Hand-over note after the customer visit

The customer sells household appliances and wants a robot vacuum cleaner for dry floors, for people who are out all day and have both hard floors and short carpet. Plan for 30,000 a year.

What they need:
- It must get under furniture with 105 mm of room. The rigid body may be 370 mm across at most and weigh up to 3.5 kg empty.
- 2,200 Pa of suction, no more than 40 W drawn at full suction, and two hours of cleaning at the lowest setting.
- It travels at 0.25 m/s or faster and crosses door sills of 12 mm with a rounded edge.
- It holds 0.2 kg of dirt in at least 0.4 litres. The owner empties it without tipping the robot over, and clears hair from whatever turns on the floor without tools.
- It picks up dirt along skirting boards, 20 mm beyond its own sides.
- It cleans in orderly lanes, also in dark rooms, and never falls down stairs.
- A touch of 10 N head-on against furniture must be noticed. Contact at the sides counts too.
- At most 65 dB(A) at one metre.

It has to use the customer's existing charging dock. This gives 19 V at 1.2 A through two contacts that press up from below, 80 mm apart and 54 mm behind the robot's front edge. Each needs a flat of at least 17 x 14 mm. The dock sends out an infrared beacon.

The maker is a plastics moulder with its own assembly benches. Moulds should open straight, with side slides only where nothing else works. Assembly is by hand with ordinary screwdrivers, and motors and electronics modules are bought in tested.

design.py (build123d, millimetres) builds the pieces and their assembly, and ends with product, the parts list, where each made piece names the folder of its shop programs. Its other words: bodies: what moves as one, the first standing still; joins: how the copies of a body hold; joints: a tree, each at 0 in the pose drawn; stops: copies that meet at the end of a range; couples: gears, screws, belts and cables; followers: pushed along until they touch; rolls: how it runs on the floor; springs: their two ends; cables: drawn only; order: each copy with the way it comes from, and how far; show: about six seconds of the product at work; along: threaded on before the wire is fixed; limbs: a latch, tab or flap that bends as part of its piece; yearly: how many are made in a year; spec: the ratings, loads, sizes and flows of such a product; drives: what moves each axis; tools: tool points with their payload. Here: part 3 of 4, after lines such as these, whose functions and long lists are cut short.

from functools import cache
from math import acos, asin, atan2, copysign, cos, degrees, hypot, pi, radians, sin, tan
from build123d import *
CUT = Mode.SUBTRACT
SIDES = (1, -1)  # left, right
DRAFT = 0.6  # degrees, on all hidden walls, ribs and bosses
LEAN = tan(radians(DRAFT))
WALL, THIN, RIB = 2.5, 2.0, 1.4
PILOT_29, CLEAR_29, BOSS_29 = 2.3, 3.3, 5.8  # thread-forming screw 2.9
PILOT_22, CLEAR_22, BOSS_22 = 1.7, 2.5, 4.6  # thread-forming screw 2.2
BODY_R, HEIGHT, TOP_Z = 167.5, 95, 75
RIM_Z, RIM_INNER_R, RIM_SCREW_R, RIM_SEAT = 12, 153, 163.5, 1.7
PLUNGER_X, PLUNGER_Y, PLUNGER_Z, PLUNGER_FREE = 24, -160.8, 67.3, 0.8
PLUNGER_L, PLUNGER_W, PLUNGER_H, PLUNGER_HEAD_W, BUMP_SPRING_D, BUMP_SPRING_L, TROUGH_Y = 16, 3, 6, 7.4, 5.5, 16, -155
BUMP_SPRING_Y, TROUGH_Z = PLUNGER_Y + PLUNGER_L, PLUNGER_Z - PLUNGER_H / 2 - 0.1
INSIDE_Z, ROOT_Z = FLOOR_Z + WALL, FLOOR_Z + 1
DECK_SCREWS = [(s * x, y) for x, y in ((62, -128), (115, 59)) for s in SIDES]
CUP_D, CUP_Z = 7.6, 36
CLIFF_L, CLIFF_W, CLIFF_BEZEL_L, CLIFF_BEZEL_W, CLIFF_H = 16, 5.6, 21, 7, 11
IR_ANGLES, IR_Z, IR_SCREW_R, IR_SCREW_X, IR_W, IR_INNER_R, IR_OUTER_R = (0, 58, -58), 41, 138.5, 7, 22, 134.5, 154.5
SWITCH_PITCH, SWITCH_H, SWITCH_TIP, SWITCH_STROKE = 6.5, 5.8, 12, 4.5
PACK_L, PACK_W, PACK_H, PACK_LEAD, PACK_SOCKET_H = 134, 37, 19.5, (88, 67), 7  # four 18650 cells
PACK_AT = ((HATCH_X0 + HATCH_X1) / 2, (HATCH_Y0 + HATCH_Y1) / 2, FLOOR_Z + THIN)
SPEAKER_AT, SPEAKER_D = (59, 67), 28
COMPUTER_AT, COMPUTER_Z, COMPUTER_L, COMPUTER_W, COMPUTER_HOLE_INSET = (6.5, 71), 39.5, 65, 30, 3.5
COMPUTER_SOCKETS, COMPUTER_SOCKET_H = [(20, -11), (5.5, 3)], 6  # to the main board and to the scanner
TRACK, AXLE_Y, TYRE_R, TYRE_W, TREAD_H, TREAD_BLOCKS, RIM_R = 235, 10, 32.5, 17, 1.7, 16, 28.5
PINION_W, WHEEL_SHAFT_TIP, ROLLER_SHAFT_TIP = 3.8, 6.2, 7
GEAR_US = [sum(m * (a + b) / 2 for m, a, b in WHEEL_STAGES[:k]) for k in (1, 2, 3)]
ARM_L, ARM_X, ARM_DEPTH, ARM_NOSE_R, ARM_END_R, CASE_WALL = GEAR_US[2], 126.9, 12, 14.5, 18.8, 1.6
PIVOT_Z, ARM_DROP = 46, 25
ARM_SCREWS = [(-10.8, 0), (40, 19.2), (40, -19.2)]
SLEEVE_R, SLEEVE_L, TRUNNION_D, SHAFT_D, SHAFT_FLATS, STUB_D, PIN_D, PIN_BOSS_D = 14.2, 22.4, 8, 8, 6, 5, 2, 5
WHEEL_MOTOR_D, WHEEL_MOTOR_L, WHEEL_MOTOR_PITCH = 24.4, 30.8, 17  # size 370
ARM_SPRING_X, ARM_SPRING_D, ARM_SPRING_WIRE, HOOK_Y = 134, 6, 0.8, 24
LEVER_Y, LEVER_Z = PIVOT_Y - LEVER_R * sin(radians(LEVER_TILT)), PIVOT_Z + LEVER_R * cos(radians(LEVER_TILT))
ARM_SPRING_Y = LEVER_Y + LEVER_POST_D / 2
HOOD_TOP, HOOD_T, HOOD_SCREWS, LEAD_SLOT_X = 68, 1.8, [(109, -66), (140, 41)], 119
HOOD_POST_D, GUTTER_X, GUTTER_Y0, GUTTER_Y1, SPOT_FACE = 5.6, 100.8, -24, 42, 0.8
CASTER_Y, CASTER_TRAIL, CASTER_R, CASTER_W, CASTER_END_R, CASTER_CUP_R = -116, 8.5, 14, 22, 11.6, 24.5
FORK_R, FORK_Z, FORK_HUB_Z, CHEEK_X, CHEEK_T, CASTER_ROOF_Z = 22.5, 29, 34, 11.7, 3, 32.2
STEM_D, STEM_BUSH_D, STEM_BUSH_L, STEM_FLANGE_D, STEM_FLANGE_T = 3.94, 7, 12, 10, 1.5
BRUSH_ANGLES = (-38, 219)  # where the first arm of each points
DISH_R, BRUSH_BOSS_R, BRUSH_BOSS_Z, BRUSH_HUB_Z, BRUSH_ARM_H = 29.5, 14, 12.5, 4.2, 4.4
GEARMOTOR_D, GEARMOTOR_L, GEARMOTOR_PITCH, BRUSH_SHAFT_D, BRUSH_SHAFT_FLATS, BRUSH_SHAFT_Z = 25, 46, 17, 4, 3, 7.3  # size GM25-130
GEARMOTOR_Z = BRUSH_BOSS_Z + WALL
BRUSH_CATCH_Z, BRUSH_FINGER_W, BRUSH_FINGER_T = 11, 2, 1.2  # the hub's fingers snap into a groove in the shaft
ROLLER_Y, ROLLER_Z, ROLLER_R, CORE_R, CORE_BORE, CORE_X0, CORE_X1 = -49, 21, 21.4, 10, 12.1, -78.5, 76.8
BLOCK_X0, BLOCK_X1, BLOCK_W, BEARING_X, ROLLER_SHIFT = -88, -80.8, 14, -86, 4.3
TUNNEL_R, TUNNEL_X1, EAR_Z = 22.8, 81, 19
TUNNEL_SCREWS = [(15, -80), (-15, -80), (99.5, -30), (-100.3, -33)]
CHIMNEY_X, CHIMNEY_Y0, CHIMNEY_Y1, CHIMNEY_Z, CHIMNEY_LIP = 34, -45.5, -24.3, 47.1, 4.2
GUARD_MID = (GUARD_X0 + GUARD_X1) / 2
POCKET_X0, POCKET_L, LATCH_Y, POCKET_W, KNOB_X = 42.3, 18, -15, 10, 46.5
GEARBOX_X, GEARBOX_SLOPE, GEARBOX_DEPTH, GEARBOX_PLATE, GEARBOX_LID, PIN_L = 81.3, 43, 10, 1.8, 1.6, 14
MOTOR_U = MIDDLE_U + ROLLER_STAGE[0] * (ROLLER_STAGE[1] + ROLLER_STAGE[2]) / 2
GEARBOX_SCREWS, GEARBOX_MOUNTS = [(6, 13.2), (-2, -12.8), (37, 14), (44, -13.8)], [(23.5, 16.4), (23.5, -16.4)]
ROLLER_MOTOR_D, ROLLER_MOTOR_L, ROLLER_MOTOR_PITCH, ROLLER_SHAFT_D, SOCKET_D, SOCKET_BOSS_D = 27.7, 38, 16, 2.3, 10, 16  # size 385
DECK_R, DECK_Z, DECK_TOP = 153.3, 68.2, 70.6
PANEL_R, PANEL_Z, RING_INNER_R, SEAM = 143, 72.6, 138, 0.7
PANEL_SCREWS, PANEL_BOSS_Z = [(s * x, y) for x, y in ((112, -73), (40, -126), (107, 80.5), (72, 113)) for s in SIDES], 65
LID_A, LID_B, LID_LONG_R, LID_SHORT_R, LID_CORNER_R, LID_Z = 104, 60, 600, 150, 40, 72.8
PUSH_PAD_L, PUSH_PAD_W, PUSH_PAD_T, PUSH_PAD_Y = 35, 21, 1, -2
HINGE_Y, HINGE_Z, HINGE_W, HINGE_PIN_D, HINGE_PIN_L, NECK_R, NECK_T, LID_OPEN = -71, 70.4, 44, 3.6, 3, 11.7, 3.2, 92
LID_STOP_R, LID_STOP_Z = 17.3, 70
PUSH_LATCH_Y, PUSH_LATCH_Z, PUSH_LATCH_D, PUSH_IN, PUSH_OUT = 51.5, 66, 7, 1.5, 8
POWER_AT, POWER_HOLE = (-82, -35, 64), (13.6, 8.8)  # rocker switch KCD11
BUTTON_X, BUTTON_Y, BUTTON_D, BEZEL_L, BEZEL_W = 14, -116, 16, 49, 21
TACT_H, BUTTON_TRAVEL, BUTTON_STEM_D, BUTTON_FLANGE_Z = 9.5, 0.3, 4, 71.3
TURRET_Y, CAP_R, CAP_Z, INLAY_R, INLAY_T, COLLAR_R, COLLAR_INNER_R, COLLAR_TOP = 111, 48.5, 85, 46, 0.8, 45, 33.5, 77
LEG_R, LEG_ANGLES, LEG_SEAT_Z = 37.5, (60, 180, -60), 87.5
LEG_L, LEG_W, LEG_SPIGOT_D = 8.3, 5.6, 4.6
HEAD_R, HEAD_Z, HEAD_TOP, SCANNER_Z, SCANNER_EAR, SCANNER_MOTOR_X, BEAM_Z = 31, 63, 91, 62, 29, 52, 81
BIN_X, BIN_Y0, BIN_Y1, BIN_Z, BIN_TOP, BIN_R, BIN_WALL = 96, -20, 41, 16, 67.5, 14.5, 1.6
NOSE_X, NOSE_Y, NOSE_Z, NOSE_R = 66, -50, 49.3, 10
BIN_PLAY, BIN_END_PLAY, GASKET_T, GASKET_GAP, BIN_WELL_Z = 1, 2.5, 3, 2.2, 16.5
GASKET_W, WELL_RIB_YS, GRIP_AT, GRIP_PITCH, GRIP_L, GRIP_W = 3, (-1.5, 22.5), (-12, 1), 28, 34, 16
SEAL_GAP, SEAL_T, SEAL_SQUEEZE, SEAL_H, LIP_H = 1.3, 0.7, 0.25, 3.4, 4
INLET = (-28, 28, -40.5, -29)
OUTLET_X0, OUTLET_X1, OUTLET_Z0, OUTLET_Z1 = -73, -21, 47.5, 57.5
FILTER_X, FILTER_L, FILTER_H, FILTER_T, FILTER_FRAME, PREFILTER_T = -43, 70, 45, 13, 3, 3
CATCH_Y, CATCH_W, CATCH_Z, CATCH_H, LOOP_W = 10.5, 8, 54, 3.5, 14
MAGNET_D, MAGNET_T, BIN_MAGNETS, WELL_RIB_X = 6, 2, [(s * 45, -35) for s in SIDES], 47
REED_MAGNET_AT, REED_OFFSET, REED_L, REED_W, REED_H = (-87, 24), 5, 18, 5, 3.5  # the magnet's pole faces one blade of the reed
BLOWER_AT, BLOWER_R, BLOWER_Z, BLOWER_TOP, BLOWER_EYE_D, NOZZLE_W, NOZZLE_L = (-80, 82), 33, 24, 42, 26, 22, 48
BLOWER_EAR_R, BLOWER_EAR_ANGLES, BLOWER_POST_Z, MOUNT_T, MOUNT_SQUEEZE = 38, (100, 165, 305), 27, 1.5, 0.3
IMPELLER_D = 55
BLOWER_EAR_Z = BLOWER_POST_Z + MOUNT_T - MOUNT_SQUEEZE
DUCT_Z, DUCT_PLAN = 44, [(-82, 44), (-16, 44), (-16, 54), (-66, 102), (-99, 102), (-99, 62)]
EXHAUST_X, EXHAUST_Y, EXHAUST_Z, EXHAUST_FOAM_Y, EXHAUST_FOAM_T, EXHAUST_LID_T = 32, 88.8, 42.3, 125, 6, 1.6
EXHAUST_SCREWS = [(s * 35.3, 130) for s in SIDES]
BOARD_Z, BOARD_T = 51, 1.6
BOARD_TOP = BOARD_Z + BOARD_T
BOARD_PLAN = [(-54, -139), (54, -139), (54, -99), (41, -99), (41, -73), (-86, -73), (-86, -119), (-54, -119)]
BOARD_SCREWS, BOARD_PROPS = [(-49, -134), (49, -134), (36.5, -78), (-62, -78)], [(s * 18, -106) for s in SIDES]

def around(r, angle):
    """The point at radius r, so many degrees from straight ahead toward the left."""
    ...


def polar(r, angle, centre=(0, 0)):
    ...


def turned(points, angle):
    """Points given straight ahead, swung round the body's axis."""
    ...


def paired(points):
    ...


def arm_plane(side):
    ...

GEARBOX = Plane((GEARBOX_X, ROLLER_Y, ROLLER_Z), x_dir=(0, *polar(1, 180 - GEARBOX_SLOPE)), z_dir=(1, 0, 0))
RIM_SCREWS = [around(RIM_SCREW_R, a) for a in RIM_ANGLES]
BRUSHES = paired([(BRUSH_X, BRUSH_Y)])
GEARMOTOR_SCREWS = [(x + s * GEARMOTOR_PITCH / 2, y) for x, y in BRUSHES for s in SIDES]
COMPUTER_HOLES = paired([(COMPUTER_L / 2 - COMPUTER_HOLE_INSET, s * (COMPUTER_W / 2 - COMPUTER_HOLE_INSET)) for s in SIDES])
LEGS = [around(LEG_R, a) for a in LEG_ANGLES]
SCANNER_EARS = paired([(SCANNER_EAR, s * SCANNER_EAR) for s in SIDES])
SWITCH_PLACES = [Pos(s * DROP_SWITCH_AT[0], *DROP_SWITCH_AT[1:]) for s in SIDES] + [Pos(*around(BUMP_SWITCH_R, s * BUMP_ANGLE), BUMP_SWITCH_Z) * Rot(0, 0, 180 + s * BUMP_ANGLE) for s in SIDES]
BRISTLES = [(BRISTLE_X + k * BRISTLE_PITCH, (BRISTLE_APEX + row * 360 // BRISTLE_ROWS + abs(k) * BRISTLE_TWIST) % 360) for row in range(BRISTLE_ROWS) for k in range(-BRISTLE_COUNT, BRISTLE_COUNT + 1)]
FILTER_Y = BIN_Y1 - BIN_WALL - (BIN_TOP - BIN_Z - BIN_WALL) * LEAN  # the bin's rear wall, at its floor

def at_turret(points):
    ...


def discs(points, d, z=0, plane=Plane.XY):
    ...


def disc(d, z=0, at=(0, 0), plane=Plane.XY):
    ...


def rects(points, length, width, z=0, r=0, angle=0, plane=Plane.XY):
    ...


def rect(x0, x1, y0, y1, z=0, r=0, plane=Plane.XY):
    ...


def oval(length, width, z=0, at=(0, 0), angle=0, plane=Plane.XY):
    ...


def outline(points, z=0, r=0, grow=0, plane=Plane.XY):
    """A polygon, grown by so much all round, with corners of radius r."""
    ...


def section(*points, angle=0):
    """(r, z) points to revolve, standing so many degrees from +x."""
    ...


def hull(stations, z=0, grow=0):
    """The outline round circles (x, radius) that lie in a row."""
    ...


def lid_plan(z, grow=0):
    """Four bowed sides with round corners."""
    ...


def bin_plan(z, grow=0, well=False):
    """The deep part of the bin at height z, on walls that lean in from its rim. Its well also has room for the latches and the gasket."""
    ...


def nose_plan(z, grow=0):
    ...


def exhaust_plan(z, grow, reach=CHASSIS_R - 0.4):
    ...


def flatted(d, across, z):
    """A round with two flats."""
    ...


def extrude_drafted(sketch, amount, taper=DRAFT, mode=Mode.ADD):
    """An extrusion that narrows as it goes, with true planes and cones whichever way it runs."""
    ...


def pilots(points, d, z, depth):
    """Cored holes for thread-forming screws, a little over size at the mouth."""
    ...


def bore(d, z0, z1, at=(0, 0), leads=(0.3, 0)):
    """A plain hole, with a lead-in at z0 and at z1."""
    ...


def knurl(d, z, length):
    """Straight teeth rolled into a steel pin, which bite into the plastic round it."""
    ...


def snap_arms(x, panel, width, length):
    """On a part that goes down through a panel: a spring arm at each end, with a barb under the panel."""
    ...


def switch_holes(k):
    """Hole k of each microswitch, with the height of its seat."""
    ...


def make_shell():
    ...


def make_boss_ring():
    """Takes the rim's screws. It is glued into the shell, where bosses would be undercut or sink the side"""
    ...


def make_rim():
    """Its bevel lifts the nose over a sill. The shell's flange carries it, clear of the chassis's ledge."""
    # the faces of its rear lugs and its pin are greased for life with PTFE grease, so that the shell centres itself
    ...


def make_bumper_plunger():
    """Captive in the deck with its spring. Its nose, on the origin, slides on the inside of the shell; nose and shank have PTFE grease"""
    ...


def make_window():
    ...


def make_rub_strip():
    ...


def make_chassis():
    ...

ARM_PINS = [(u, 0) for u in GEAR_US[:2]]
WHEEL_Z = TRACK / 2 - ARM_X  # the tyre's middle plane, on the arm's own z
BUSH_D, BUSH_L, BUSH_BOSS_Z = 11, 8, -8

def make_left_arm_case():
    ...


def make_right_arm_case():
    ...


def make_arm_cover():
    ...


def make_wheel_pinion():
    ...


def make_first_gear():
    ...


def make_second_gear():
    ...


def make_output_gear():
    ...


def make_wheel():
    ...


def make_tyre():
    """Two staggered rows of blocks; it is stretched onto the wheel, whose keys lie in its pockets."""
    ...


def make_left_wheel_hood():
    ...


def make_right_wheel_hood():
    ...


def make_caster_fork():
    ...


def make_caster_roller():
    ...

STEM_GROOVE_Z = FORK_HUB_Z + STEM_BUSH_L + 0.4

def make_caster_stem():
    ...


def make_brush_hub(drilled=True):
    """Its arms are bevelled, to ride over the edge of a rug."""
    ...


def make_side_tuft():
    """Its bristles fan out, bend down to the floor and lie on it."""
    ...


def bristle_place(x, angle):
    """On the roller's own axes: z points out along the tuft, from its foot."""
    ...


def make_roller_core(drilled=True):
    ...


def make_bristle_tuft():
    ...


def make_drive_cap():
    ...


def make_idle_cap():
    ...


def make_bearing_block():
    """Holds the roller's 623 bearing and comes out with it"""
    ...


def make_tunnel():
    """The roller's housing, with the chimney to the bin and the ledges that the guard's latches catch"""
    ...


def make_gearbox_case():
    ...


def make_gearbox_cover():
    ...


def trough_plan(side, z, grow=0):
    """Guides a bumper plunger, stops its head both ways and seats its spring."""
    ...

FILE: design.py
@cache
def make_deck():
    """Carries the top and lines the bin's well"""
    foot, well_z = CUP_Z + WALL, CHIMNEY_Z + 0.3
    px, py, pz = POWER_AT
    with BuildPart() as deck:
        extrude(disc(2 * DECK_R, DECK_Z), amount=DECK_TOP - DECK_Z)
        extrude_drafted(bin_plan(DECK_Z, BIN_PLAY + THIN, well=True), amount=BIN_WELL_Z - DECK_Z)
        extrude_drafted(nose_plan(DECK_Z, BIN_PLAY + THIN), amount=well_z - DECK_Z)
        extrude_drafted(disc(PUSH_LATCH_D + 7.4, DECK_Z, (0, PUSH_LATCH_Y)), amount=PUSH_LATCH_Z - THIN - DECK_Z)
        extrude_drafted(rects([(px, py)], 21, 16, DECK_Z, 3), amount=pz - 1.5 - DECK_Z)
        extrude_drafted(bin_plan(DECK_TOP, BIN_PLAY, well=True), amount=BIN_WELL_Z - DECK_TOP, mode=CUT)
        extrude_drafted(nose_plan(DECK_TOP, BIN_PLAY), amount=well_z - DECK_TOP, mode=CUT)
        # ribs with a lead-in press the bin back on its gasket, which enters over a bevel
        for z, height, width, taper in ((well_z, 66 - well_z, 3.4, DRAFT), (66, 3.5, 2.9, 15)):
            face = NOSE_Y + (BIN_TOP - z) * LEAN - 0.1
            extrude_drafted(rects(paired([(WELL_RIB_X, face - 1.2)]), width, 2.4, z), amount=height, taper=taper)
        # and ribs at its ends keep it from cocking
        for z, height, width, taper in ((BIN_WELL_Z, 66 - BIN_WELL_Z, 2.4, DRAFT), (66, 3.5, 1.36, 8)):
            face = BIN_X - (BIN_TOP - z) * LEAN + 0.5
            extrude_drafted(rects(paired([(face + 1.8, y) for y in WELL_RIB_YS]), 3.6, width, z), amount=height, taper=taper)
        extrude_drafted(rect(OUTLET_X0 - 7, OUTLET_X1 + 7, BIN_Y1 - 2, BIN_Y1 + GASKET_GAP + 1.3, DECK_TOP), amount=-2.2, taper=32, mode=CUT)
        extrude(rect(OUTLET_X0, OUTLET_X1, OUTLET_Z0, OUTLET_Z1, -BIN_Y1, 2, Plane.XZ), amount=-6, mode=CUT)
        # hollow posts down to the chassis, and cups for the panel's bosses
        extrude_drafted(discs(DECK_SCREWS, 9.1, DECK_Z), amount=foot - DECK_Z)
        extrude_drafted(discs(DECK_SCREWS, 5.2, DECK_TOP), amount=foot + 9 - DECK_TOP, mode=CUT)
        pilots(DECK_SCREWS, PILOT_29, foot, 9)
        extrude_drafted(discs(PANEL_SCREWS, BOSS_29 + 4.2, DECK_Z), amount=PANEL_BOSS_Z - WALL - DECK_Z)
        extrude_drafted(discs(PANEL_SCREWS, BOSS_29 + 0.6, DECK_TOP), amount=PANEL_BOSS_Z - DECK_TOP, mode=CUT)
        extrude(discs(PANEL_SCREWS, CLEAR_29 + 0.1, PANEL_BOSS_Z), amount=-WALL, mode=CUT)
        # scanner and turret
        extrude_drafted(discs(at_turret(SCANNER_EARS), BOSS_29 + 0.2, DECK_Z), amount=SCANNER_Z - DECK_Z)
        pilots(at_turret(SCANNER_EARS), PILOT_29, SCANNER_Z, DECK_TOP - SCANNER_Z)
        extrude_drafted(discs(at_turret(LEGS), LEG_SPIGOT_D + 2, DECK_TOP), amount=COLLAR_TOP - THIN - DECK_TOP)
        pilots(at_turret(LEGS), PILOT_22, COLLAR_TOP - THIN, DECK_Z - COLLAR_TOP + THIN)
        extrude(disc(2 * HEAD_R + 4, DECK_Z, (0, TURRET_Y)), amount=WALL, mode=CUT)
        # troughs of the bumper's plungers, which the green ring covers
        for s in SIDES:
            walls = trough_plan(s, DECK_TOP, 1.8) & rect(-DECK_R, DECK_R, TROUGH_Y, 0, DECK_TOP)
            extrude_drafted(walls, amount=TROUGH_Z - 1.8 - DECK_TOP)
            extrude_drafted(trough_plan(s, DECK_TOP, 0.04), amount=TROUGH_Z - DECK_TOP, mode=CUT)
        # saddles of the lid's hinge, and the bridge that stops it
        saddles, slot_y = paired([(HINGE_W / 2 + HINGE_PIN_L / 2 + 1, HINGE_Y)]), HINGE_Y + NECK_R + NECK_T + 0.5
        extrude(rects(saddles, HINGE_PIN_L + 2, HINGE_PIN_D + 4, DECK_Z), amount=-1.6)
        extrude(rects(saddles, HINGE_PIN_L + 2, HINGE_PIN_D + 4, DECK_TOP), amount=PANEL_Z - DECK_TOP - 0.1)
        extrude(rect(-HINGE_W / 2 - 3, HINGE_W / 2 + 3, slot_y - 1, NOSE_Y - 1.3, DECK_TOP), amount=1)
        extrude(rects([(0, HINGE_Y)], HINGE_W + 2 * HINGE_PIN_L + 0.6, HINGE_PIN_D + 0.25, HINGE_Z), amount=3, mode=CUT)
        extrude(disc(HINGE_PIN_D + 0.25, 0, (HINGE_Y, HINGE_Z), Plane.YZ), amount=HINGE_W / 2 + HINGE_PIN_L + 0.3, both=True, mode=CUT)
        extrude_drafted(rect(-HINGE_W / 2 - 0.35, HINGE_W / 2 + 0.35, HINGE_Y - 4.3, slot_y, PANEL_Z), amount=-8, mode=CUT)
        extrude(rect(-HINGE_W / 2 - 0.25, HINGE_W / 2 + 0.25, slot_y - 1, HINGE_Y + LID_STOP_R + 0.5, DECK_Z), amount=LID_STOP_Z - DECK_Z, mode=CUT)
        # push latch, power switch and buttons
        extrude_drafted(disc(PUSH_LATCH_D + 3.4, DECK_TOP, (0, PUSH_LATCH_Y)), amount=PUSH_LATCH_Z - DECK_TOP, mode=CUT)
        extrude(disc(PUSH_LATCH_D + 0.1, PUSH_LATCH_Z, (0, PUSH_LATCH_Y)), amount=-THIN, mode=CUT)
        extrude_drafted(rects([(px, py)], 17, 12, DECK_TOP, 1), amount=pz - DECK_TOP, mode=CUT)
        extrude(rects([(px, py)], *POWER_HOLE, pz), amount=-THIN, mode=CUT)
        extrude(discs(paired([(BUTTON_X, BUTTON_Y)]), BUTTON_STEM_D + 0.5, DECK_Z), amount=WALL, mode=CUT)
        # ribs that centre the green ring, and the rim that the duct is welded round
        for a in (25, 90, 140, -25, -90, -140):
            extrude(rects([around(RING_INNER_R - 1.3, a)], 10, 2, DECK_TOP, 0, a), amount=1.6)
        extrude(outline(DUCT_PLAN[2:], DECK_Z, 3.8, -2.3), amount=-1)
        extrude(outline(DUCT_PLAN[2:], DECK_Z, 2.4, -3.7), amount=-1, mode=CUT)
    return deck.part


def make_green_ring():
    with BuildPart() as ring:
        revolve(section((RING_INNER_R, DECK_TOP), (DECK_R, DECK_TOP), (DECK_R, PANEL_Z), (RING_INNER_R, PANEL_Z), angle=90), Axis.Z)
        extrude(disc(2 * COLLAR_R + 0.4, DECK_TOP, (0, TURRET_Y)), amount=THIN, mode=CUT)
    return ring.part


@cache
def make_top_panel():
    with BuildPart() as panel:
        extrude(disc(2 * PANEL_R, PANEL_Z), amount=TOP_Z - PANEL_Z)
        extrude(lid_plan(PANEL_Z, SEAM), amount=WALL, mode=CUT)
        fillet(panel.edges().group_by(Axis.Z)[-1], 1.2)
        extrude(disc(2 * COLLAR_R + 0.4, PANEL_Z, (0, TURRET_Y)), amount=WALL, mode=CUT)
        extrude(oval(BEZEL_L + 0.4, BEZEL_W + 0.4, PANEL_Z, (0, BUTTON_Y)), amount=WALL, mode=CUT)
        # bosses for screws from under the deck
        extrude_drafted(discs(PANEL_SCREWS, BOSS_29, PANEL_Z), amount=PANEL_BOSS_Z - PANEL_Z)
        pilots(PANEL_SCREWS, PILOT_29, PANEL_BOSS_Z, PANEL_Z - PANEL_BOSS_Z + 0.4)
    return panel.part


def neck_section():
    """The lid's gooseneck, about the hinge's axis. The lug at its foot meets the deck's bridge when the lid stands open."""
    outer, drop, rise = NECK_R + NECK_T, LID_STOP_Z - HINGE_Z, LID_Z + 0.5 - HINGE_Z
    knee, root = polar(NECK_R, -degrees(acos(1.65 / NECK_R))), polar(outer, degrees(asin(drop / outer)) - LID_OPEN)
    tip = turned([(LID_STOP_R, drop)], -LID_OPEN)[0]
    with BuildSketch(Plane((0, HINGE_Y, HINGE_Z), x_dir=(0, 1, 0), z_dir=(1, 0, 0))) as sketch:
        with BuildLine():
            ThreePointArc((NECK_R, 0), polar(NECK_R, -45), knee)
            Polyline(knee, (1.5, 1.2), (-3.5, 1.2), (-3.2, tip[1] + 0.3), tip, root)
            ThreePointArc(root, polar(outer, -45), (outer, 0))
            Polyline((outer, 0), (outer + 0.05, rise), (NECK_R + 0.05, rise), (NECK_R, 0))
        make_face()
    return sketch.sketch


@cache
def make_lid():
    with BuildPart() as lid:
        # gooseneck and pins along the front edge
        extrude(neck_section(), amount=HINGE_W, both=True)
        extrude_drafted(rects([(0, HINGE_Y)], HINGE_W, 40, LID_Z + 1), amount=-22, mode=Mode.INTERSECT)
        for s in SIDES:
            extrude(disc(HINGE_PIN_D, s * (HINGE_W / 2 - 0.06), (HINGE_Y, HINGE_Z), Plane.YZ), amount=s * HINGE_PIN_L)
        extrude(lid_plan(LID_Z), amount=TOP_Z - LID_Z)
        fillet(lid.edges().group_by(Axis.Z)[-1], 0.5)
        # the edge runs straight over the gooseneck
        extrude(rects([(0, HINGE_Y + NECK_R - 1.95)], HINGE_W + 0.1, 4, LID_Z), amount=TOP_Z - LID_Z, mode=CUT)
        extrude(rect(-HINGE_W / 2 - 12, HINGE_W / 2 + 12, HINGE_Y + NECK_R + 0.6, -35, LID_Z, 2), amount=-0.8)
        extrude(oval(PUSH_PAD_L + 0.8, PUSH_PAD_W + 0.8, TOP_Z, (0, PUSH_PAD_Y)), amount=-PUSH_PAD_T, mode=CUT)
        # ribs, and the seat of the latch's magnet
        extrude(rects([(0, y) for y in (-14, 10, 34)], 170, 1.2, LID_Z), amount=-0.8)
        extrude(rects([(x, 10) for x in (-60, -22, 22, 60)], 1.2, 48, LID_Z), amount=-0.8)
        extrude(disc(MAGNET_D + 2.4, LID_Z, (0, PUSH_LATCH_Y)), amount=-1.8)
        extrude(disc(MAGNET_D + 0.1, LID_Z, (0, PUSH_LATCH_Y)), amount=-1.8, mode=CUT)
    return lid.part


def make_push_pad():
    with BuildPart() as pad:
        extrude(oval(PUSH_PAD_L, PUSH_PAD_W), amount=PUSH_PAD_T + 0.2)
        fillet(pad.edges().group_by(Axis.Z)[-1], 0.4)
    return pad.part


def make_bezel():
    with BuildPart() as bezel:
        extrude(oval(BEZEL_L, BEZEL_W, PANEL_Z), amount=TOP_Z - PANEL_Z)
        fillet(bezel.edges().group_by(Axis.Z)[-1], 0.5)
        extrude(oval(BEZEL_L - 2.6, BEZEL_W - 2.6, TOP_Z), amount=-0.3, mode=CUT)
        extrude(oval(BEZEL_L + 3, BEZEL_W + 3, DECK_TOP), amount=PANEL_Z - DECK_TOP)
        extrude(oval(2 * BUTTON_X + BUTTON_D + 3, BUTTON_D + 3, DECK_TOP), amount=PANEL_Z - DECK_TOP, mode=CUT)
        extrude(discs(paired([(BUTTON_X, 0)]), BUTTON_D + 0.5, PANEL_Z), amount=WALL, mode=CUT)
    return bezel.part


def make_button():
    """It rests on its switch, with 0.4 of room under the bezel and 0.7 over the deck."""
    r, stem, foot, low = BUTTON_D / 2, BUTTON_STEM_D / 2, BOARD_TOP + TACT_H, BUTTON_FLANGE_Z
    with BuildPart() as button:
        with BuildSketch(Plane.XZ):
            with BuildLine():
                RadiusArc((0, TOP_Z - 0.7), (r - 1.5, TOP_Z), -30)
                Polyline((r - 1.5, TOP_Z), (r - 0.4, TOP_Z), (r, TOP_Z - 0.4), (r, low + 0.9), (r + 0.9, low + 0.9), (r + 0.9, low), (r - 1.4, low), (r - 1.5, PANEL_Z + 0.3), (stem, PANEL_Z + 0.1), (stem - 0.15, foot), (0, foot), (0, TOP_Z - 0.7))
            make_face()
        revolve(axis=Axis.Z)
    return button.part


def make_collar():
    with BuildPart() as collar:
        under = COLLAR_TOP - THIN
        revolve(section((COLLAR_INNER_R, under), (COLLAR_R - 4, under), (COLLAR_R - 2, under - 1.2), (COLLAR_R - 1.9, DECK_TOP), (COLLAR_R, DECK_TOP), (COLLAR_R - 0.1, TOP_Z), (COLLAR_R - 1.5, COLLAR_TOP - 0.7), (COLLAR_R - 4, COLLAR_TOP), (COLLAR_INNER_R, COLLAR_TOP)), Axis.Z)
        for leg in LEGS:
            bore(LEG_SPIGOT_D + 0.4, under, COLLAR_TOP, leg, (0, 0.3))
    return collar.part


def make_turret_cap():
    roof = HEIGHT - INLAY_T - THIN
    with BuildPart() as cap:
        extrude_drafted(disc(2 * CAP_R, CAP_Z), amount=HEIGHT - CAP_Z, taper=2)
        fillet(cap.edges().sort_by(Axis.Z)[-1], 1.5)
        extrude_drafted(disc(2 * (CAP_R - THIN), CAP_Z), amount=roof - CAP_Z, taper=2, mode=CUT)
        extrude(disc(2 * INLAY_R + 0.5, HEIGHT), amount=-INLAY_T, mode=CUT)
        # three hollow legs, narrow where the beam passes, with spigots in the collar that take a knock
        for leg, a in zip(LEGS, LEG_ANGLES):
            extrude_drafted(oval(LEG_L + 1.2, LEG_W + 2.2, roof, leg, a + 90), amount=CAP_Z + 1.5 - roof)
            extrude_drafted(oval(LEG_L + 1, LEG_W + 2, CAP_Z + 1.5, leg, a + 90), amount=-1.5, taper=35)
            extrude_drafted(oval(LEG_L, LEG_W, CAP_Z + 0.5, leg, a + 90), amount=COLLAR_TOP - CAP_Z - 0.5, taper=2)
        extrude(discs(LEGS, LEG_SPIGOT_D, COLLAR_TOP), amount=0.2 - THIN)
        extrude_drafted(discs(LEGS, 4.9, HEIGHT), amount=LEG_SEAT_Z - HEIGHT, mode=CUT)
        extrude_drafted(discs(LEGS, CLEAR_22 + 0.15, COLLAR_TOP - THIN), amount=LEG_SEAT_Z - COLLAR_TOP + THIN, mode=CUT)
    return cap.part


def make_cap_inlay():
    with BuildPart() as inlay:
        extrude(disc(2 * INLAY_R), amount=INLAY_T)
    return inlay.part

# ---------------------------------------------------------------- bin and air path


@cache
def make_bin():
    floor = BIN_Z + BIN_WALL
    with BuildPart() as tub:
        extrude_drafted(bin_plan(BIN_TOP), amount=BIN_Z - BIN_TOP)
        extrude_drafted(nose_plan(BIN_TOP), amount=NOSE_Z - BIN_TOP)
        extrude_drafted(bin_plan(BIN_TOP, -BIN_WALL), amount=floor - BIN_TOP, mode=CUT)
        extrude_drafted(nose_plan(BIN_TOP, -BIN_WALL), amount=NOSE_Z + BIN_WALL - BIN_TOP, mode=CUT)
        extrude(rect(*INLET, NOSE_Z, 2), amount=BIN_WALL, mode=CUT)
        extrude(rect(OUTLET_X0, OUTLET_X1, OUTLET_Z0, OUTLET_Z1, 3 - BIN_Y1, 2, Plane.XZ), amount=-6, mode=CUT)
        # guides that wedge the filter back on its gasket
        front = FILTER_Y - GASKET_GAP - FILTER_T
        for s in SIDES:
            x = FILTER_X + s * (FILTER_L / 2 + 1.1)
            extrude_drafted(rect(x - 0.95, x + 0.95, front - 2, FILTER_Y + 1.2, floor), amount=FILTER_H - 0.5)
            extrude_drafted(rect(x - s * 7, x, front - 1.9, front, floor), amount=FILTER_H - 1)
        # barbs for the cover's loops, and pockets for the magnets
        barb = [(-0.6, 0), (0.9, 0), (0.9, 0.6), (-0.6, CATCH_H + 1)]
        for s in SIDES:
            extrude(outline([(s * (BIN_X + x), CATCH_Z + z) for x, z in barb], -CATCH_Y, plane=Plane.XZ), amount=CATCH_W / 2, both=True)
        for places, z in ((BIN_MAGNETS, NOSE_Z), ([REED_MAGNET_AT], BIN_Z)):
            extrude(discs(places, MAGNET_D + 2.6, z + BIN_WALL), amount=BIN_WALL)
            extrude(discs(places, MAGNET_D + 0.1, z), amount=MAGNET_T, mode=CUT)
    return tub.part


def loop_window(side):
    return rect(CATCH_Y - CATCH_W / 2 - 0.4, CATCH_Y + CATCH_W / 2 + 0.4, CATCH_Z - 0.1, CATCH_Z + CATCH_H + 0.5, side * (BIN_X - 0.5), plane=Plane.YZ)


@cache
def make_bin_cover():
    lip, grips = -BIN_WALL - SEAL_GAP, [(GRIP_AT[0] + s * GRIP_PITCH / 2, GRIP_AT[1]) for s in SIDES]
    with BuildPart() as cover:
        for plan in (bin_plan, nose_plan):
            extrude_drafted(plan(BIN_TOP, lip), amount=-LIP_H)
        for plan in (bin_plan, nose_plan):
            extrude_drafted(plan(BIN_TOP - LIP_H, lip - 1.2), amount=LIP_H, mode=CUT)
        for plan in (bin_plan, nose_plan):
            extrude(plan(BIN_TOP), amount=THIN)
        # two finger pockets leave a bar to lift it by, between its weight and the drag of its gasket
        extrude_drafted(rects(grips, GRIP_W + 3, GRIP_L + 3, BIN_TOP, 6), amount=-11, taper=3)
        extrude_drafted(rects(grips, GRIP_W, GRIP_L, BIN_TOP + THIN, 4.5), amount=-11.4, taper=3, mode=CUT)
        # ribs on the filter, and a loop at each end that a fingernail lifts off its barb
        extrude_drafted(rects([(FILTER_X + s * 20, FILTER_Y - 9.5) for s in SIDES], RIB, 8, BIN_TOP), amount=BIN_Z + BIN_WALL + FILTER_H + 0.15 - BIN_TOP)
        loop = [(-2, BIN_TOP + THIN), (1.5, BIN_TOP + THIN), (1.5, BIN_TOP), (1.3, CATCH_Z - 6), (0.8, CATCH_Z - 6), (0.2, CATCH_Z - 3), (0.05, BIN_TOP), (-2, BIN_TOP)]
        for s in SIDES:
            extrude(outline([(s * (BIN_X + x), z) for x, z in loop], -CATCH_Y, plane=Plane.XZ), amount=LOOP_W / 2, both=True)
            extrude(loop_window(s), amount=s * 3, mode=CUT)
    return cover.part


def make_cover_seal():
    """A band round the cover's lip, with a fin that wipes the inside of the bin."""
    lip, low = -BIN_WALL - SEAL_GAP, BIN_TOP - SEAL_H
    with BuildPart() as seal:
        for plan in (bin_plan, nose_plan):
            extrude_drafted(plan(BIN_TOP, lip + SEAL_T), amount=-SEAL_H)
            extrude(plan(low, SEAL_SQUEEZE - BIN_WALL), amount=SEAL_T)
        for plan in (bin_plan, nose_plan):
            extrude_drafted(plan(BIN_TOP, lip), amount=-SEAL_H, mode=CUT)
    return seal.part


FLAP_T, FLAP_Y0, FLAP_Y1, FLAP_ROOT = 0.5, INLET[2] - 6.5, INLET[3] + 2, INLET[2] - 1.5


def make_inlet_flap():
    with BuildPart() as flap:
        extrude(rect(INLET[0] - 3, INLET[1] + 3, FLAP_Y0, FLAP_Y1, 0, 2), amount=FLAP_T)
    return flap.part


def make_gasket(length, width, r, at=(0, 0)):
    """Round an opening of that size. Soft polyurethane sealing foam, 5 kPa at a quarter of squeeze."""
    with BuildPart() as gasket:
        extrude(rects([at], length + 2 * GASKET_W, width + 2 * GASKET_W, r=r + 1.5), amount=GASKET_T)
        extrude(rects([at], length, width, r=r), amount=GASKET_T, mode=CUT)
    return gasket.part


def make_inlet_gasket():
    x0, x1, y0, y1 = INLET
    return make_gasket(x1 - x0 + 3, y1 - y0 + 1, 1, (0, (y0 + y1) / 2))


def make_outlet_gasket():
    return make_gasket(OUTLET_X1 - OUTLET_X0 + 1, OUTLET_Z1 - OUTLET_Z0 + 1, 2)


def make_filter_gasket():
    return make_gasket(FILTER_L - 2 * GASKET_W, FILTER_H - 2 * GASKET_W, 0.5)


def make_blower_gasket():
    with BuildPart() as gasket:
        extrude(disc(BLOWER_EYE_D + 9), amount=GASKET_T)
        extrude(disc(BLOWER_EYE_D + 1), amount=GASKET_T, mode=CUT)
    return gasket.part


def make_blower_mount():
    with BuildPart() as mount:
        extrude(disc(9.5), amount=MOUNT_T)
        extrude(disc(BOSS_22 + 0.2), amount=MOUNT_T, mode=CUT)
    return mount.part


def make_foam(length, width, thickness):
    with BuildPart() as foam:
        extrude(rects([(0, 0)], length, width, r=1), amount=thickness)
    return foam.part


def make_prefilter():
    return make_foam(FILTER_L - 2 * FILTER_FRAME, FILTER_H - 2 * FILTER_FRAME, PREFILTER_T)


def make_exhaust_filter():
    """Coarse open foam that quietens the air; the dust stays behind the sealed pleated filter."""
    return make_foam(2 * EXHAUST_X, EXHAUST_Z - INSIDE_Z, EXHAUST_FOAM_T)


def make_exhaust_cover():
    with BuildPart() as cover:
        extrude(exhaust_plan(EXHAUST_Z, THIN), amount=EXHAUST_LID_T)
        extrude(discs(EXHAUST_SCREWS, BOSS_22 + 1.4, EXHAUST_Z), amount=EXHAUST_LID_T)
        extrude(discs(EXHAUST_SCREWS, CLEAR_22, EXHAUST_Z), amount=EXHAUST_LID_T, mode=CUT)
        # ribs that find the duct's walls
        extrude_drafted(rects(paired([(EXHAUST_X - 0.5, 142)]), RIB, 16, EXHAUST_Z), amount=-1.8, taper=8)
    return cover.part


def make_battery_pad():
    return make_foam(90, 26, 2)


@cache
def make_duct():
    face_y = lambda z: BIN_Y1 + GASKET_GAP + THIN - (BIN_TOP - z) * LEAN + 0.03
    with BuildPart() as duct:
        extrude_drafted(outline(DUCT_PLAN, DECK_Z, 6), amount=DUCT_Z - DECK_Z)
        extrude_drafted(outline([(x, max(y, face_y(DECK_Z))) for x, y in DUCT_PLAN], DECK_Z, 4, -THIN), amount=DUCT_Z + THIN - DECK_Z, mode=CUT)
        extrude(outline([(0, DUCT_Z - 1), (face_y(DUCT_Z - 1), DUCT_Z - 1), (face_y(DECK_TOP), DECK_TOP), (0, DECK_TOP)], plane=Plane.YZ), amount=-BODY_R, mode=CUT)
        extrude_drafted(rect(OUTLET_X0 - 0.5, OUTLET_X1 - 3, BIN_Y1, BIN_Y1 + 8, DECK_Z), amount=OUTLET_Z0 - DECK_Z, mode=CUT)
        extrude(disc(BLOWER_EYE_D, DUCT_Z, BLOWER_AT), amount=THIN, mode=CUT)
    return duct.part


# ---------------------------------------------------------------- boards


def make_main_board():
    with BuildPart() as board:
        extrude(outline(BOARD_PLAN, r=2), amount=BOARD_T)
        extrude(discs(BOARD_SCREWS, 3.2), amount=BOARD_T, mode=CUT)
    return board.part


def make_infrared_board():
    with BuildPart() as board:
        extrude(rect(-IR_W / 2, IR_W / 2, IR_SCREW_R - IR_OUTER_R, IR_SCREW_R - IR_INNER_R, 0, 2), amount=BOARD_T)
        extrude(discs(paired([(IR_SCREW_X, 0)]), 2.7), amount=BOARD_T, mode=CUT)
    return board.part


# ---------------------------------------------------------------- bought parts


def make_tube(d, bore, length):
    with BuildPart() as tube:
        extrude(disc(d), amount=length)
        if bore:
            extrude(disc(bore), amount=length, mode=CUT)
    return tube.part


def make_bush(d, shaft, length, flange=None):
    with BuildPart() as bush:
        extrude(disc(d), amount=length)
        if flange:
            extrude(disc(flange[0]), amount=flange[1])
        extrude(disc(shaft), amount=length, mode=CUT)
        rims = bush.edges().filter_by(GeomType.CIRCLE).group_by(Axis.Z)
        chamfer(rims[0] + rims[-1], 0.3)
    return bush.part


def make_pin(d, length, knurled=None):
    with BuildPart() as pin:
        extrude(disc(d), amount=length)
        chamfer(pin.edges().filter_by(GeomType.CIRCLE), d / 10)
        if knurled:
            knurl(d, *knurled)
    return pin.part


@cache
def make_screw(d, length, head, height, point=0):
    """Pan head with a cross recess; a thread-forming screw has a point."""
    with BuildPart() as screw:
        revolve(section((0, -length), (d * (0.1 if point else 0.38), -length), (d / 2, (point or d * 0.12) - length), (d / 2, 0), (head / 2, 0), (head / 2, height * 0.55), (head * 0.32, height), (0, height)), Axis.Z)
        for a in (0, 90):
            extrude(rects([(0, 0)], head * 0.52, head * 0.13, height, angle=a), amount=-height * 0.55, mode=CUT)
    return screw.part


def make_tapping_screw(d, length):
    return make_screw(d, length, 1.9 * d, 0.83 * d, 0.8 * d)


def make_countersunk_screw():
    with BuildPart() as screw:
        revolve(section((0, -6), (1.2, -6), (1.5, -5.7), (1.5, -1.86), (3.36, 0), (0, 0)), Axis.Z)
        with BuildSketch():
            RegularPolygon(1, 6, major_radius=False)
        extrude(amount=-1.3, mode=CUT)
    return screw.part


def make_e_clip():
    with BuildPart() as clip:
        extrude(disc(7), amount=0.6)
        extrude(disc(3.2), amount=0.6, mode=CUT)
        extrude(outline([(0, -1.3), (4, -1.7), (4, 1.7), (0, 1.3)]), amount=0.6, mode=CUT)
    return clip.part


def make_motor(d, length, boss, shaft, pitch, screw):
    """A brushed motor's can, with its front face on z = 0."""
    with BuildPart() as motor:
        extrude(disc(d), amount=-length)
        fillet(motor.edges().filter_by(GeomType.CIRCLE), 0.8)
        extrude(disc(boss), amount=1.7)
        extrude(rects([(0, s * (d / 2 - 3.5)) for s in SIDES], 2.5, 0.6, -length), amount=-2.2)
        extrude(disc(shaft + 0.06, 2), amount=-length - 2, mode=CUT)
        extrude(discs([(0, s * pitch / 2) for s in SIDES], screw), amount=-4, mode=CUT)
    return motor.part


def make_wheel_motor():
    with BuildPart() as motor:
        add(make_motor(WHEEL_MOTOR_D, WHEEL_MOTOR_L, 6.4, PIN_D, WHEEL_MOTOR_PITCH, 3))
        extrude(disc(WHEEL_MOTOR_D - 3, -WHEEL_MOTOR_L - 1), amount=-1.2)  # the encoder's Hall board
        extrude(disc(4, -WHEEL_MOTOR_L), amount=-3, mode=CUT)
    return motor.part


def make_wheel_rotor():
    with BuildPart() as rotor:
        extrude(disc(PIN_D, WHEEL_SHAFT_TIP), amount=-WHEEL_MOTOR_L - 11)
        chamfer(rotor.edges().sort_by(Axis.Z)[-1], 0.3)
        knurl(PIN_D, 2.6, 3.2)
        extrude(disc(13, -WHEEL_MOTOR_L - 2.8), amount=-2.4)  # the encoder's magnet
    return rotor.part


def make_roller_rotor():
    with BuildPart() as rotor:
        extrude(disc(ROLLER_SHAFT_D, ROLLER_SHAFT_TIP), amount=-ROLLER_MOTOR_L - 8)
        chamfer(rotor.edges().sort_by(Axis.Z)[-1], 0.3)
        knurl(ROLLER_SHAFT_D, 2.3, 4)
    return rotor.part


def make_gearmotor():
    with BuildPart() as motor:
        extrude(disc(GEARMOTOR_D), amount=21)
        extrude(flatted(20, 15.4, 21), amount=GEARMOTOR_L - 21)
        extrude(disc(7), amount=-2.3)
        extrude(rects(paired([(5, 0)]), 0.6, 2.5, GEARMOTOR_L), amount=2.5)
        extrude(disc(BRUSH_SHAFT_D + 0.06, -3), amount=11, mode=CUT)
        extrude(discs(paired([(GEARMOTOR_PITCH / 2, 0)]), 3), amount=5, mode=CUT)
    return motor.part


def make_gearmotor_shaft():
    tip = BRUSH_SHAFT_Z - GEARMOTOR_Z
    with BuildPart() as shaft:
        extrude(disc(BRUSH_SHAFT_D, -2.5), amount=10.4)
        extrude(flatted(BRUSH_SHAFT_D, BRUSH_SHAFT_FLATS, tip), amount=-2.5 - tip)
        catch = BRUSH_CATCH_Z - GEARMOTOR_Z  # groove for the hub's fingers
        revolve(section((1.7, catch - 0.15), (2.1, catch - 0.85), (2.1, catch + 0.85), (1.7, catch + 0.15)), Axis.Z, mode=CUT)
    return shaft.part


def make_microswitch():
    with BuildPart() as switch:
        extrude(rect(-6.4, 6.4, -2.4, 6, 0, 0.5), amount=SWITCH_H)
        extrude(rects(paired([(4.5, -3.3)]), 0.9, 1.8, SWITCH_H / 2 - 0.25), amount=0.5)
        extrude(discs(paired([(SWITCH_PITCH / 2, 0)]), 2.35), amount=SWITCH_H, mode=CUT)
        extrude(disc(2.7, -6, (0, SWITCH_H / 2), Plane.XZ), amount=2.5 + SWITCH_STROKE, mode=CUT)
    return switch.part


def make_switch_plunger():
    with BuildPart() as plunger:
        extrude(disc(2.6, -3.5, (0, SWITCH_H / 2), Plane.XZ), amount=3.5 - SWITCH_TIP)
        fillet(plunger.edges().sort_by(Axis.Y)[-1], 1)
    return plunger.part


def make_tact_switch():
    with BuildPart() as switch:
        extrude(rects([(0, 0)], 6, 6), amount=3.6)
        extrude(disc(3.6, 1.5 - BUTTON_TRAVEL), amount=3, mode=CUT)
    return switch.part


def make_cliff_sensor():
    """An infrared lamp and receiver behind a clear face, with two snap arms."""
    with BuildPart() as sensor:
        extrude(rects([(0, 0)], CLIFF_BEZEL_L, CLIFF_BEZEL_W, r=1.5), amount=-1.2)
        extrude(oval(8, 4, -1.2, (-4.6, 0)), amount=-0.4)
        extrude(oval(8, 4, -1.2, (4.6, 0)), amount=-0.4)
        extrude(rects([(0, 0)], CLIFF_L - 4, CLIFF_W), amount=CLIFF_H)
        end = CLIFF_L / 2
        for s in SIDES:
            arm = [(end - 0.8, 0), (end, 0), (end, WALL + 0.05), (end + 0.55, WALL + 0.05), (end, WALL + 2), (end, 8), (end - 2.2, 9), (end - 2.2, 8.2), (end - 0.8, 7.5)]
            extrude(outline([(s * x, z) for x, z in arm], plane=Plane.XZ), amount=2, both=True)
    return sensor.part


def make_battery():
    with BuildPart() as pack:
        extrude(rects([(0, PACK_H / 2)], PACK_W, PACK_H, -PACK_L / 2, 8.5, plane=Plane.YZ), amount=PACK_L)
        extrude(rects([(PACK_LEAD[0] - PACK_AT[0], PACK_LEAD[1] - PACK_AT[1])], 5.8, 20, PACK_H), amount=PACK_SOCKET_H)  # JST XH, seven ways
    return pack.part


def make_computer():
    """Makes the map and plans the path; the main board's controller runs the drives."""
    with BuildPart() as computer:
        extrude(rects([(0, 0)], COMPUTER_L, COMPUTER_W, r=3), amount=BOARD_T)
        extrude(discs(COMPUTER_HOLES, 2.75), amount=BOARD_T, mode=CUT)
        extrude(rects([(-10, 0)], 14, 14, BOARD_T), amount=1.4)
        extrude(rects([(20, 4)], 8, 11, BOARD_T), amount=1)
        extrude(rects(COMPUTER_SOCKETS, 12, 4.5, BOARD_T), amount=COMPUTER_SOCKET_H)  # JST PH, five ways
    return computer.part


def make_reed_switch():
    with BuildPart() as switch:
        extrude(rects([(0, 0)], REED_W, REED_L, r=1), amount=REED_H)
    return switch.part


def make_speaker():
    with BuildPart() as speaker:
        revolve(section((0, 0), (SPEAKER_D / 2, 0), (SPEAKER_D / 2, 4.5), (12.5, 4.5), (5, 2.8), (0, 3.6)), Axis.Z)
    return speaker.part


def make_power_switch():
    length, width = POWER_HOLE
    with BuildPart() as switch:
        extrude(rects([(0, 0)], 15, 10.5, r=1), amount=1.5)
        extrude(outline([(-5.5, 1.5), (5.5, 1.5), (5.5, 4.6), (0, 2.8), (-5.5, 2.2)], plane=Plane.XZ), amount=3.5, both=True)
        extrude(rects([(0, 0)], length - 0.1, width - 0.1), amount=-10)
        snap_arms(length / 2 - 0.05, 1.5, 4, 8.5)
        extrude(rects(paired([(2.6, 0)]), 0.6, 3.6, -10), amount=-5)
    return switch.part


def make_push_latch():
    with BuildPart() as latch:
        extrude(disc(PUSH_LATCH_D), amount=-24)
        snap_arms(PUSH_LATCH_D / 2 - 0.15, THIN, 2, 9)
        extrude(disc(PUSH_LATCH_D + 2.4), amount=1)
        extrude(disc(3.06, 1), amount=-5 - PUSH_OUT - PUSH_IN, mode=CUT)
    return latch.part


def make_latch_plunger():
    top = LID_Z - MAGNET_T - PUSH_LATCH_Z
    with BuildPart() as plunger:
        extrude(disc(3, top), amount=-top - PUSH_OUT - 4)
        extrude(disc(MAGNET_D, top), amount=-1.5)
    return plunger.part


def make_filter():
    """Pleated paper in a frame that thickens toward its top, with room for the foam; its back is on z = 0."""
    inner, pleats, half = FILTER_L - 2 * FILTER_FRAME, 16, FILTER_H / 2
    with BuildPart() as cassette:
        extrude(outline([(-half, 0), (half, 0), (half, FILTER_T + 2 * FILTER_H * LEAN), (-half, FILTER_T)], plane=Plane.YZ), amount=FILTER_L / 2, both=True)
        extrude(rects([(0, 0)], inner, FILTER_H - 2 * FILTER_FRAME), amount=FILTER_T + 2, mode=CUT)
        fold = [((k - pleats) * inner / pleats / 2, 1.5 + (k % 2) * (FILTER_T - PREFILTER_T - 2.5)) for k in range(2 * pleats + 1)]
        extrude(outline(fold + [(x, z + 1) for x, z in fold[::-1]], plane=Plane.XZ), amount=half - 1, both=True)
    return cassette.part


def make_blower():
    low, top = BLOWER_Z, BLOWER_TOP
    with BuildPart() as blower:
        extrude(disc(2 * BLOWER_R, low), amount=top - low)
        fillet(blower.edges().filter_by(GeomType.CIRCLE), 3)
        extrude(rect(0, NOZZLE_L, BLOWER_R - NOZZLE_W - 0.2, BLOWER_R - 0.2, low + 0.2), amount=top - low - 0.4)
        extrude(disc(30, low), amount=-9)
        for a in BLOWER_EAR_ANGLES:
            extrude(oval(20, 10, BLOWER_EAR_Z, polar(BLOWER_EAR_R - 5, a), a), amount=THIN)
        extrude(discs([polar(BLOWER_EAR_R, a) for a in BLOWER_EAR_ANGLES], 6, low), amount=10, mode=CUT)
        extrude(disc(2 * BLOWER_R - 4, low + 1.5), amount=top - low - 3, mode=CUT)
        extrude(rect(0, NOZZLE_L, BLOWER_R - NOZZLE_W + 1.5, BLOWER_R - 2.3, low + 1.7), amount=top - low - 3.4, mode=CUT)
        extrude(disc(BLOWER_EYE_D, top), amount=-2, mode=CUT)
        extrude(disc(3.06, low + 2), amount=-9, mode=CUT)
    return blower.part


def make_impeller():
    with BuildPart() as impeller:
        extrude(disc(3, BLOWER_Z - 6.9), amount=14)
        extrude(disc(IMPELLER_D, BLOWER_Z + 2.2), amount=1.2)
        for k in range(7):
            extrude(rects([polar(19, k * 360 / 7)], 19, 1, BLOWER_Z + 3.4, angle=k * 360 / 7 + 42), amount=BLOWER_TOP - BLOWER_Z - 5.8)
    return impeller.part


def make_scanner_base():
    motor, belt_z = (SCANNER_MOTOR_X, 0), HEAD_Z + 1.2
    with BuildPart() as base:
        # belt and motor pulley
        extrude(hull([(0, HEAD_R + 1.6), (SCANNER_MOTOR_X, 6.5)], belt_z), amount=1.5)
        extrude(hull([(0, HEAD_R + 0.2), (SCANNER_MOTOR_X, 5.1)], belt_z), amount=1.5, mode=CUT)
        extrude(disc(11.6, HEAD_Z, motor), amount=4)
        extrude(disc(2, SCANNER_Z, motor), amount=2)
        extrude(hull([(0, HEAD_R + 4), (SCANNER_MOTOR_X, 15)], SCANNER_Z), amount=-6)
        for x, y in SCANNER_EARS:
            extrude(oval(22, 8, SCANNER_Z, (x * 0.83, y * 0.83), degrees(atan2(y, x))), amount=-WALL)
        extrude(discs(SCANNER_EARS, CLEAR_29 + 0.1, SCANNER_Z), amount=-WALL, mode=CUT)
        extrude(disc(24.4, SCANNER_Z - 6, motor), amount=-14)
        extrude(disc(56, SCANNER_Z - 6), amount=-4)
        extrude(rects([(12, -18)], 12, 6, SCANNER_Z - 10), amount=-5)
        extrude(disc(20.1, SCANNER_Z), amount=-7, mode=CUT)
    return base.part


def make_scanner_head():
    with BuildPart() as head:
        extrude(disc(2 * HEAD_R, HEAD_Z), amount=HEAD_TOP - HEAD_Z)
        fillet(head.edges().sort_by(Axis.Z)[-1], 2)
        extrude(disc(20, HEAD_Z), amount=SCANNER_Z - 6.9 - HEAD_Z)
        for x, d in ((-12, 6), (11, 7.5)):  # laser and lens
            extrude(disc(d, HEAD_R - 9, (x, BEAM_Z), Plane.XZ), amount=10, mode=CUT)
    return head.part


# ---------------------------------------------------------------- places of the copies

ARMS = [arm_plane(s).location for s in SIDES]
WHEELS = [arm * Pos(ARM_L, 0, WHEEL_Z) for arm in ARMS]
DRIVE = GEARBOX.location
ROLLER = Pos(0, ROLLER_Y, ROLLER_Z)
BRUSH_PLACES = [Pos(*p) * Rot(0, 0, a) for p, a in zip(BRUSHES, BRUSH_ANGLES)]
LATCHES = [Pos(GUARD_MID + s * KNOB_X, LATCH_Y) * Rot(0, 0, 90 - 90 * s) for s in SIDES]
DOWN, TO_LEFT, TO_RIGHT, TO_FRONT, TO_REAR = Rot(180, 0, 0), Plane.YZ.location, Plane.YZ.location * Rot(180, 0, 0), Rot(90, 0, 0), Rot(-90, 0, 0)
BIN_WALL_PLACE = Pos(0, BIN_Y1, BIN_TOP) * Rot(-DRAFT, 0, 0)  # on the outside of the bin's rear wall, at its rim
FILTER = Pos(FILTER_X, FILTER_Y - GASKET_GAP, BIN_Z + BIN_WALL) * Rot(-DRAFT, 0, 0) * Pos(0, 0, FILTER_H / 2) * TO_FRONT


def above(points, z):
    return [Pos(x, y, z) for x, y in points]


if __name__ == "__main__":
    screw_29, screw_22, long_22 = make_tapping_screw(2.9, 9.5), make_tapping_screw(2.2, 6.5), make_tapping_screw(2.2, 9.5)
    pinion, first, second, output = make_wheel_pinion(), make_first_gear(), make_second_gear(), make_output_gear()
    wheel, tyre, hub, tuft, bristles = make_wheel(), make_tyre(), make_brush_hub(), make_side_tuft(), make_bristle_tuft()
    switch, plunger, gear_pin, magnet = make_microswitch(), make_switch_plunger(), make_pin(PIN_D, PIN_L), make_pin(MAGNET_D, MAGNET_T)
    assembly = Compound(children=[
        Location() * make_chassis(),  # Chassis-1
        Location() * make_shell(),  # Bumper shell-1
        Location() * make_boss_ring(),  # Boss ring-1
        Location() * make_rim(),  # Rim ring-1
        *[p * DOWN * long_22 for p in above(RIM_SCREWS, RIM_Z + RIM_SEAT)],  # Rim screw
        Location() * make_window(),  # Sensor window-1
        Location() * make_rub_strip(),  # Rub strip-1
        *[Pos(s * PLUNGER_X, PLUNGER_Y, PLUNGER_Z) * make_bumper_plunger() for s in SIDES],  # Bumper plunger
        *[Pos(s * PLUNGER_X, BUMP_SPRING_Y, PLUNGER_Z) * TO_REAR * make_tube(BUMP_SPRING_D, BUMP_SPRING_D - 0.8, BUMP_SPRING_L) for s in SIDES],  # Bumper spring
        Location() * make_deck(),  # Deck-1
        *[p * DOWN * screw_29 for p in above(DECK_SCREWS, CUP_Z)],  # Deck screw
        Location() * make_green_ring(),  # Trim ring-1
        Location() * make_top_panel(),  # Top panel-1
        *[p * DOWN * screw_29 for p in above(PANEL_SCREWS, PANEL_BOSS_Z - WALL)],  # Panel screw
        Location() * make_lid(),  # Lid-1
        Pos(0, PUSH_PAD_Y, TOP_Z - PUSH_PAD_T) * make_push_pad(),  # Push pad-1
        Pos(0, PUSH_LATCH_Y, LID_Z - MAGNET_T) * magnet,  # Lid magnet-1
        Pos(0, PUSH_LATCH_Y, PUSH_LATCH_Z) * make_push_latch(),  # Push latch-1
        Pos(0, PUSH_LATCH_Y, PUSH_LATCH_Z) * make_latch_plunger(),  # Push latch plunger-1
        Pos(*POWER_AT) * make_power_switch(),  # Power switch-1
        Pos(0, BUTTON_Y) * make_bezel(),  # Button bezel-1
        *[Pos(s * BUTTON_X, BUTTON_Y) * make_button() for s in SIDES],  # Button
        *[Pos(s * BUTTON_X, BUTTON_Y, BOARD_TOP) * make_tact_switch() for s in SIDES],  # Tact switch
        *[Pos(s * BUTTON_X, BUTTON_Y, BOARD_TOP + 1.5) * make_tube(3.5, 0, TACT_H - 1.5) for s in SIDES],  # Tact switch stem
        Pos(0, TURRET_Y) * make_collar(),  # Turret collar-1
        Pos(0, TURRET_Y) * make_turret_cap(),  # Turret cap-1
        *[p * make_tapping_screw(2.2, 19) for p in above(at_turret(LEGS), LEG_SEAT_Z)],  # Turret screw
        Pos(0, TURRET_Y, HEIGHT - INLAY_T) * make_cap_inlay(),  # Cap inlay-1
        Pos(0, TURRET_Y) * make_scanner_base(),  # Laser scanner base-1
        Pos(0, TURRET_Y) * make_scanner_head(),  # Laser scanner head-1
        *[p * DOWN * screw_29 for p in above(at_turret(SCANNER_EARS), SCANNER_Z - WALL)],  # Scanner screw
        ARMS[0] * make_left_arm_case(),  # Left arm case-1
        ARMS[1] * make_right_arm_case(),  # Right arm case-1
        *[arm * make_arm_cover() for arm in ARMS],  # Arm cover
        *[arm * p * screw_22 for arm in ARMS for p in above(ARM_SCREWS, ARM_DEPTH + THIN - SPOT_FACE)],  # Arm screw
        *[arm * make_wheel_motor() for arm in ARMS],  # Wheel motor
        *[arm * make_wheel_rotor() for arm in ARMS],  # Wheel motor rotor
        *[arm * Pos(0, s * WHEEL_MOTOR_PITCH / 2, THIN) * make_screw(3, 5, 5.6, 2.4) for arm in ARMS for s in SIDES],  # Wheel motor screw
        *[arm * pinion for arm in ARMS],  # Wheel pinion
        *[arm * Pos(GEAR_US[0], 0) * first for arm in ARMS],  # First gear
        *[arm * Pos(GEAR_US[1], 0) * second for arm in ARMS],  # Second gear
        *[arm * Pos(ARM_L, 0) * output for arm in ARMS],  # Output gear
        *[arm * p * gear_pin for arm in ARMS for p in above(ARM_PINS, 0)],  # Gear pin
        *[arm * Pos(ARM_L, 0, THIN - BUSH_L) * make_bush(BUSH_D, SHAFT_D, BUSH_L) for arm in ARMS],  # Axle bush
        *[arm * Pos(ARM_L, 0, ARM_DEPTH - 2) * make_bush(8, STUB_D, 4) for arm in ARMS],  # Stub bush
        *[place * wheel for place in WHEELS],  # Wheel
        *[place * tyre for place in WHEELS],  # Tyre
        *[place * Pos(0, 0, 2.2 - TYRE_W / 2) * DOWN * screw_29 for place in WHEELS],  # Wheel screw
        Location() * make_left_wheel_hood(),  # Left wheel hood-1
        Location() * make_right_wheel_hood(),  # Right wheel hood-1
        *[p * screw_29 for p in above(paired(HOOD_SCREWS), PIVOT_Z + WALL)],  # Hood screw
        *[Pos(s * ARM_SPRING_X, ARM_SPRING_Y, LEVER_Z) * TO_REAR * make_tube(ARM_SPRING_D, ARM_SPRING_D - 2 * ARM_SPRING_WIRE, HOOK_Y - ARM_SPRING_Y) for s in SIDES],  # Wheel spring
        *[place * switch for place in SWITCH_PLACES],  # Microswitch
        *[place * plunger for place in SWITCH_PLACES],  # Microswitch plunger
        *[Pos(x, y, z + SWITCH_H) * make_tapping_screw(2.2, 13) for x, y, z in switch_holes(1)],  # Switch screw
        Pos(0, CASTER_Y) * make_caster_fork(),  # Caster fork-1
        Pos(0, CASTER_Y) * make_caster_stem(),  # Caster stem-1
        Pos(0, CASTER_Y, FORK_HUB_Z) * make_bush(STEM_BUSH_D, 4, STEM_BUSH_L, (STEM_FLANGE_D, STEM_FLANGE_T)),  # Caster bush-1
        Pos(0, CASTER_Y, STEM_GROOVE_Z + 0.02) * make_e_clip(),  # Caster clip-1
        Pos(0, CASTER_Y + CASTER_TRAIL, CASTER_R) * TO_LEFT * make_caster_roller(),  # Caster roller-1
        Pos(-15, CASTER_Y + CASTER_TRAIL, CASTER_R) * TO_LEFT * make_pin(3, 30, knurled=(26.8, 2.8)),  # Caster axle-1
        *[p * make_gearmotor() for p in above(BRUSHES, GEARMOTOR_Z)],  # Side brush gearmotor
        *[place * Pos(0, 0, GEARMOTOR_Z) * make_gearmotor_shaft() for place in BRUSH_PLACES],  # Side brush shaft
        *[p * DOWN * make_countersunk_screw() for p in above(GEARMOTOR_SCREWS, BRUSH_BOSS_Z)],  # Gearmotor screw
        *[place * hub for place in BRUSH_PLACES],  # Side brush hub
        *[place * Rot(0, 0, a) * tuft for place in BRUSH_PLACES for a in (0, 120, 240)],  # Side brush tuft
        Location() * make_tunnel(),  # Roller tunnel-1
        *[p * screw_29 for p in above(TUNNEL_SCREWS, EAR_Z + WALL)],  # Tunnel screw
        ROLLER * make_roller_core(),  # Roller core-1
        *[ROLLER * bristle_place(*b) * bristles for b in BRISTLES],  # Roller tuft
        ROLLER * Pos(CORE_X1, 0) * TO_LEFT * make_drive_cap(),  # Roller drive cap-1
        ROLLER * Pos(CORE_X0, 0) * TO_RIGHT * make_idle_cap(),  # Roller idle cap-1
        ROLLER * Pos(BEARING_X, 0) * TO_LEFT * make_pin(3, 10, knurled=(4.5, 5)),  # Roller pin-1
        ROLLER * Pos(BEARING_X, 0) * TO_LEFT * make_tube(5.2, 3, 4),  # Roller bearing inner ring-1

        ROLLER * Pos(BEARING_X, 0) * TO_LEFT * make_tube(10, 5.3, 4),  # Roller bearing outer ring-1
        ROLLER * Pos(BLOCK_X0, 0) * TO_LEFT * make_bearing_block(),  # Bearing block-1
        DRIVE * make_gearbox_case(),  # Gearbox case-1
        DRIVE * make_gearbox_cover(),  # Gearbox cover-1
        *[DRIVE * p * screw_22 for p in above(GEARBOX_SCREWS, GEARBOX_DEPTH + GEARBOX_LID)],  # Gearbox screw
        *[DRIVE * p * screw_22 for p in above(GEARBOX_MOUNTS, THIN)],  # Gearbox mounting screw
        DRIVE * Pos(MOTOR_U, 0) * make_motor(ROLLER_MOTOR_D, ROLLER_MOTOR_L, 10, ROLLER_SHAFT_D, ROLLER_MOTOR_PITCH, 2.5),  # Roller motor-1
        DRIVE * Pos(MOTOR_U, 0) * make_roller_rotor(),  # Roller motor rotor-1
        *[DRIVE * Pos(MOTOR_U, s * ROLLER_MOTOR_PITCH / 2, GEARBOX_PLATE) * make_screw(2.5, 5, 5, 2.1) for s in SIDES],  # Roller motor screw
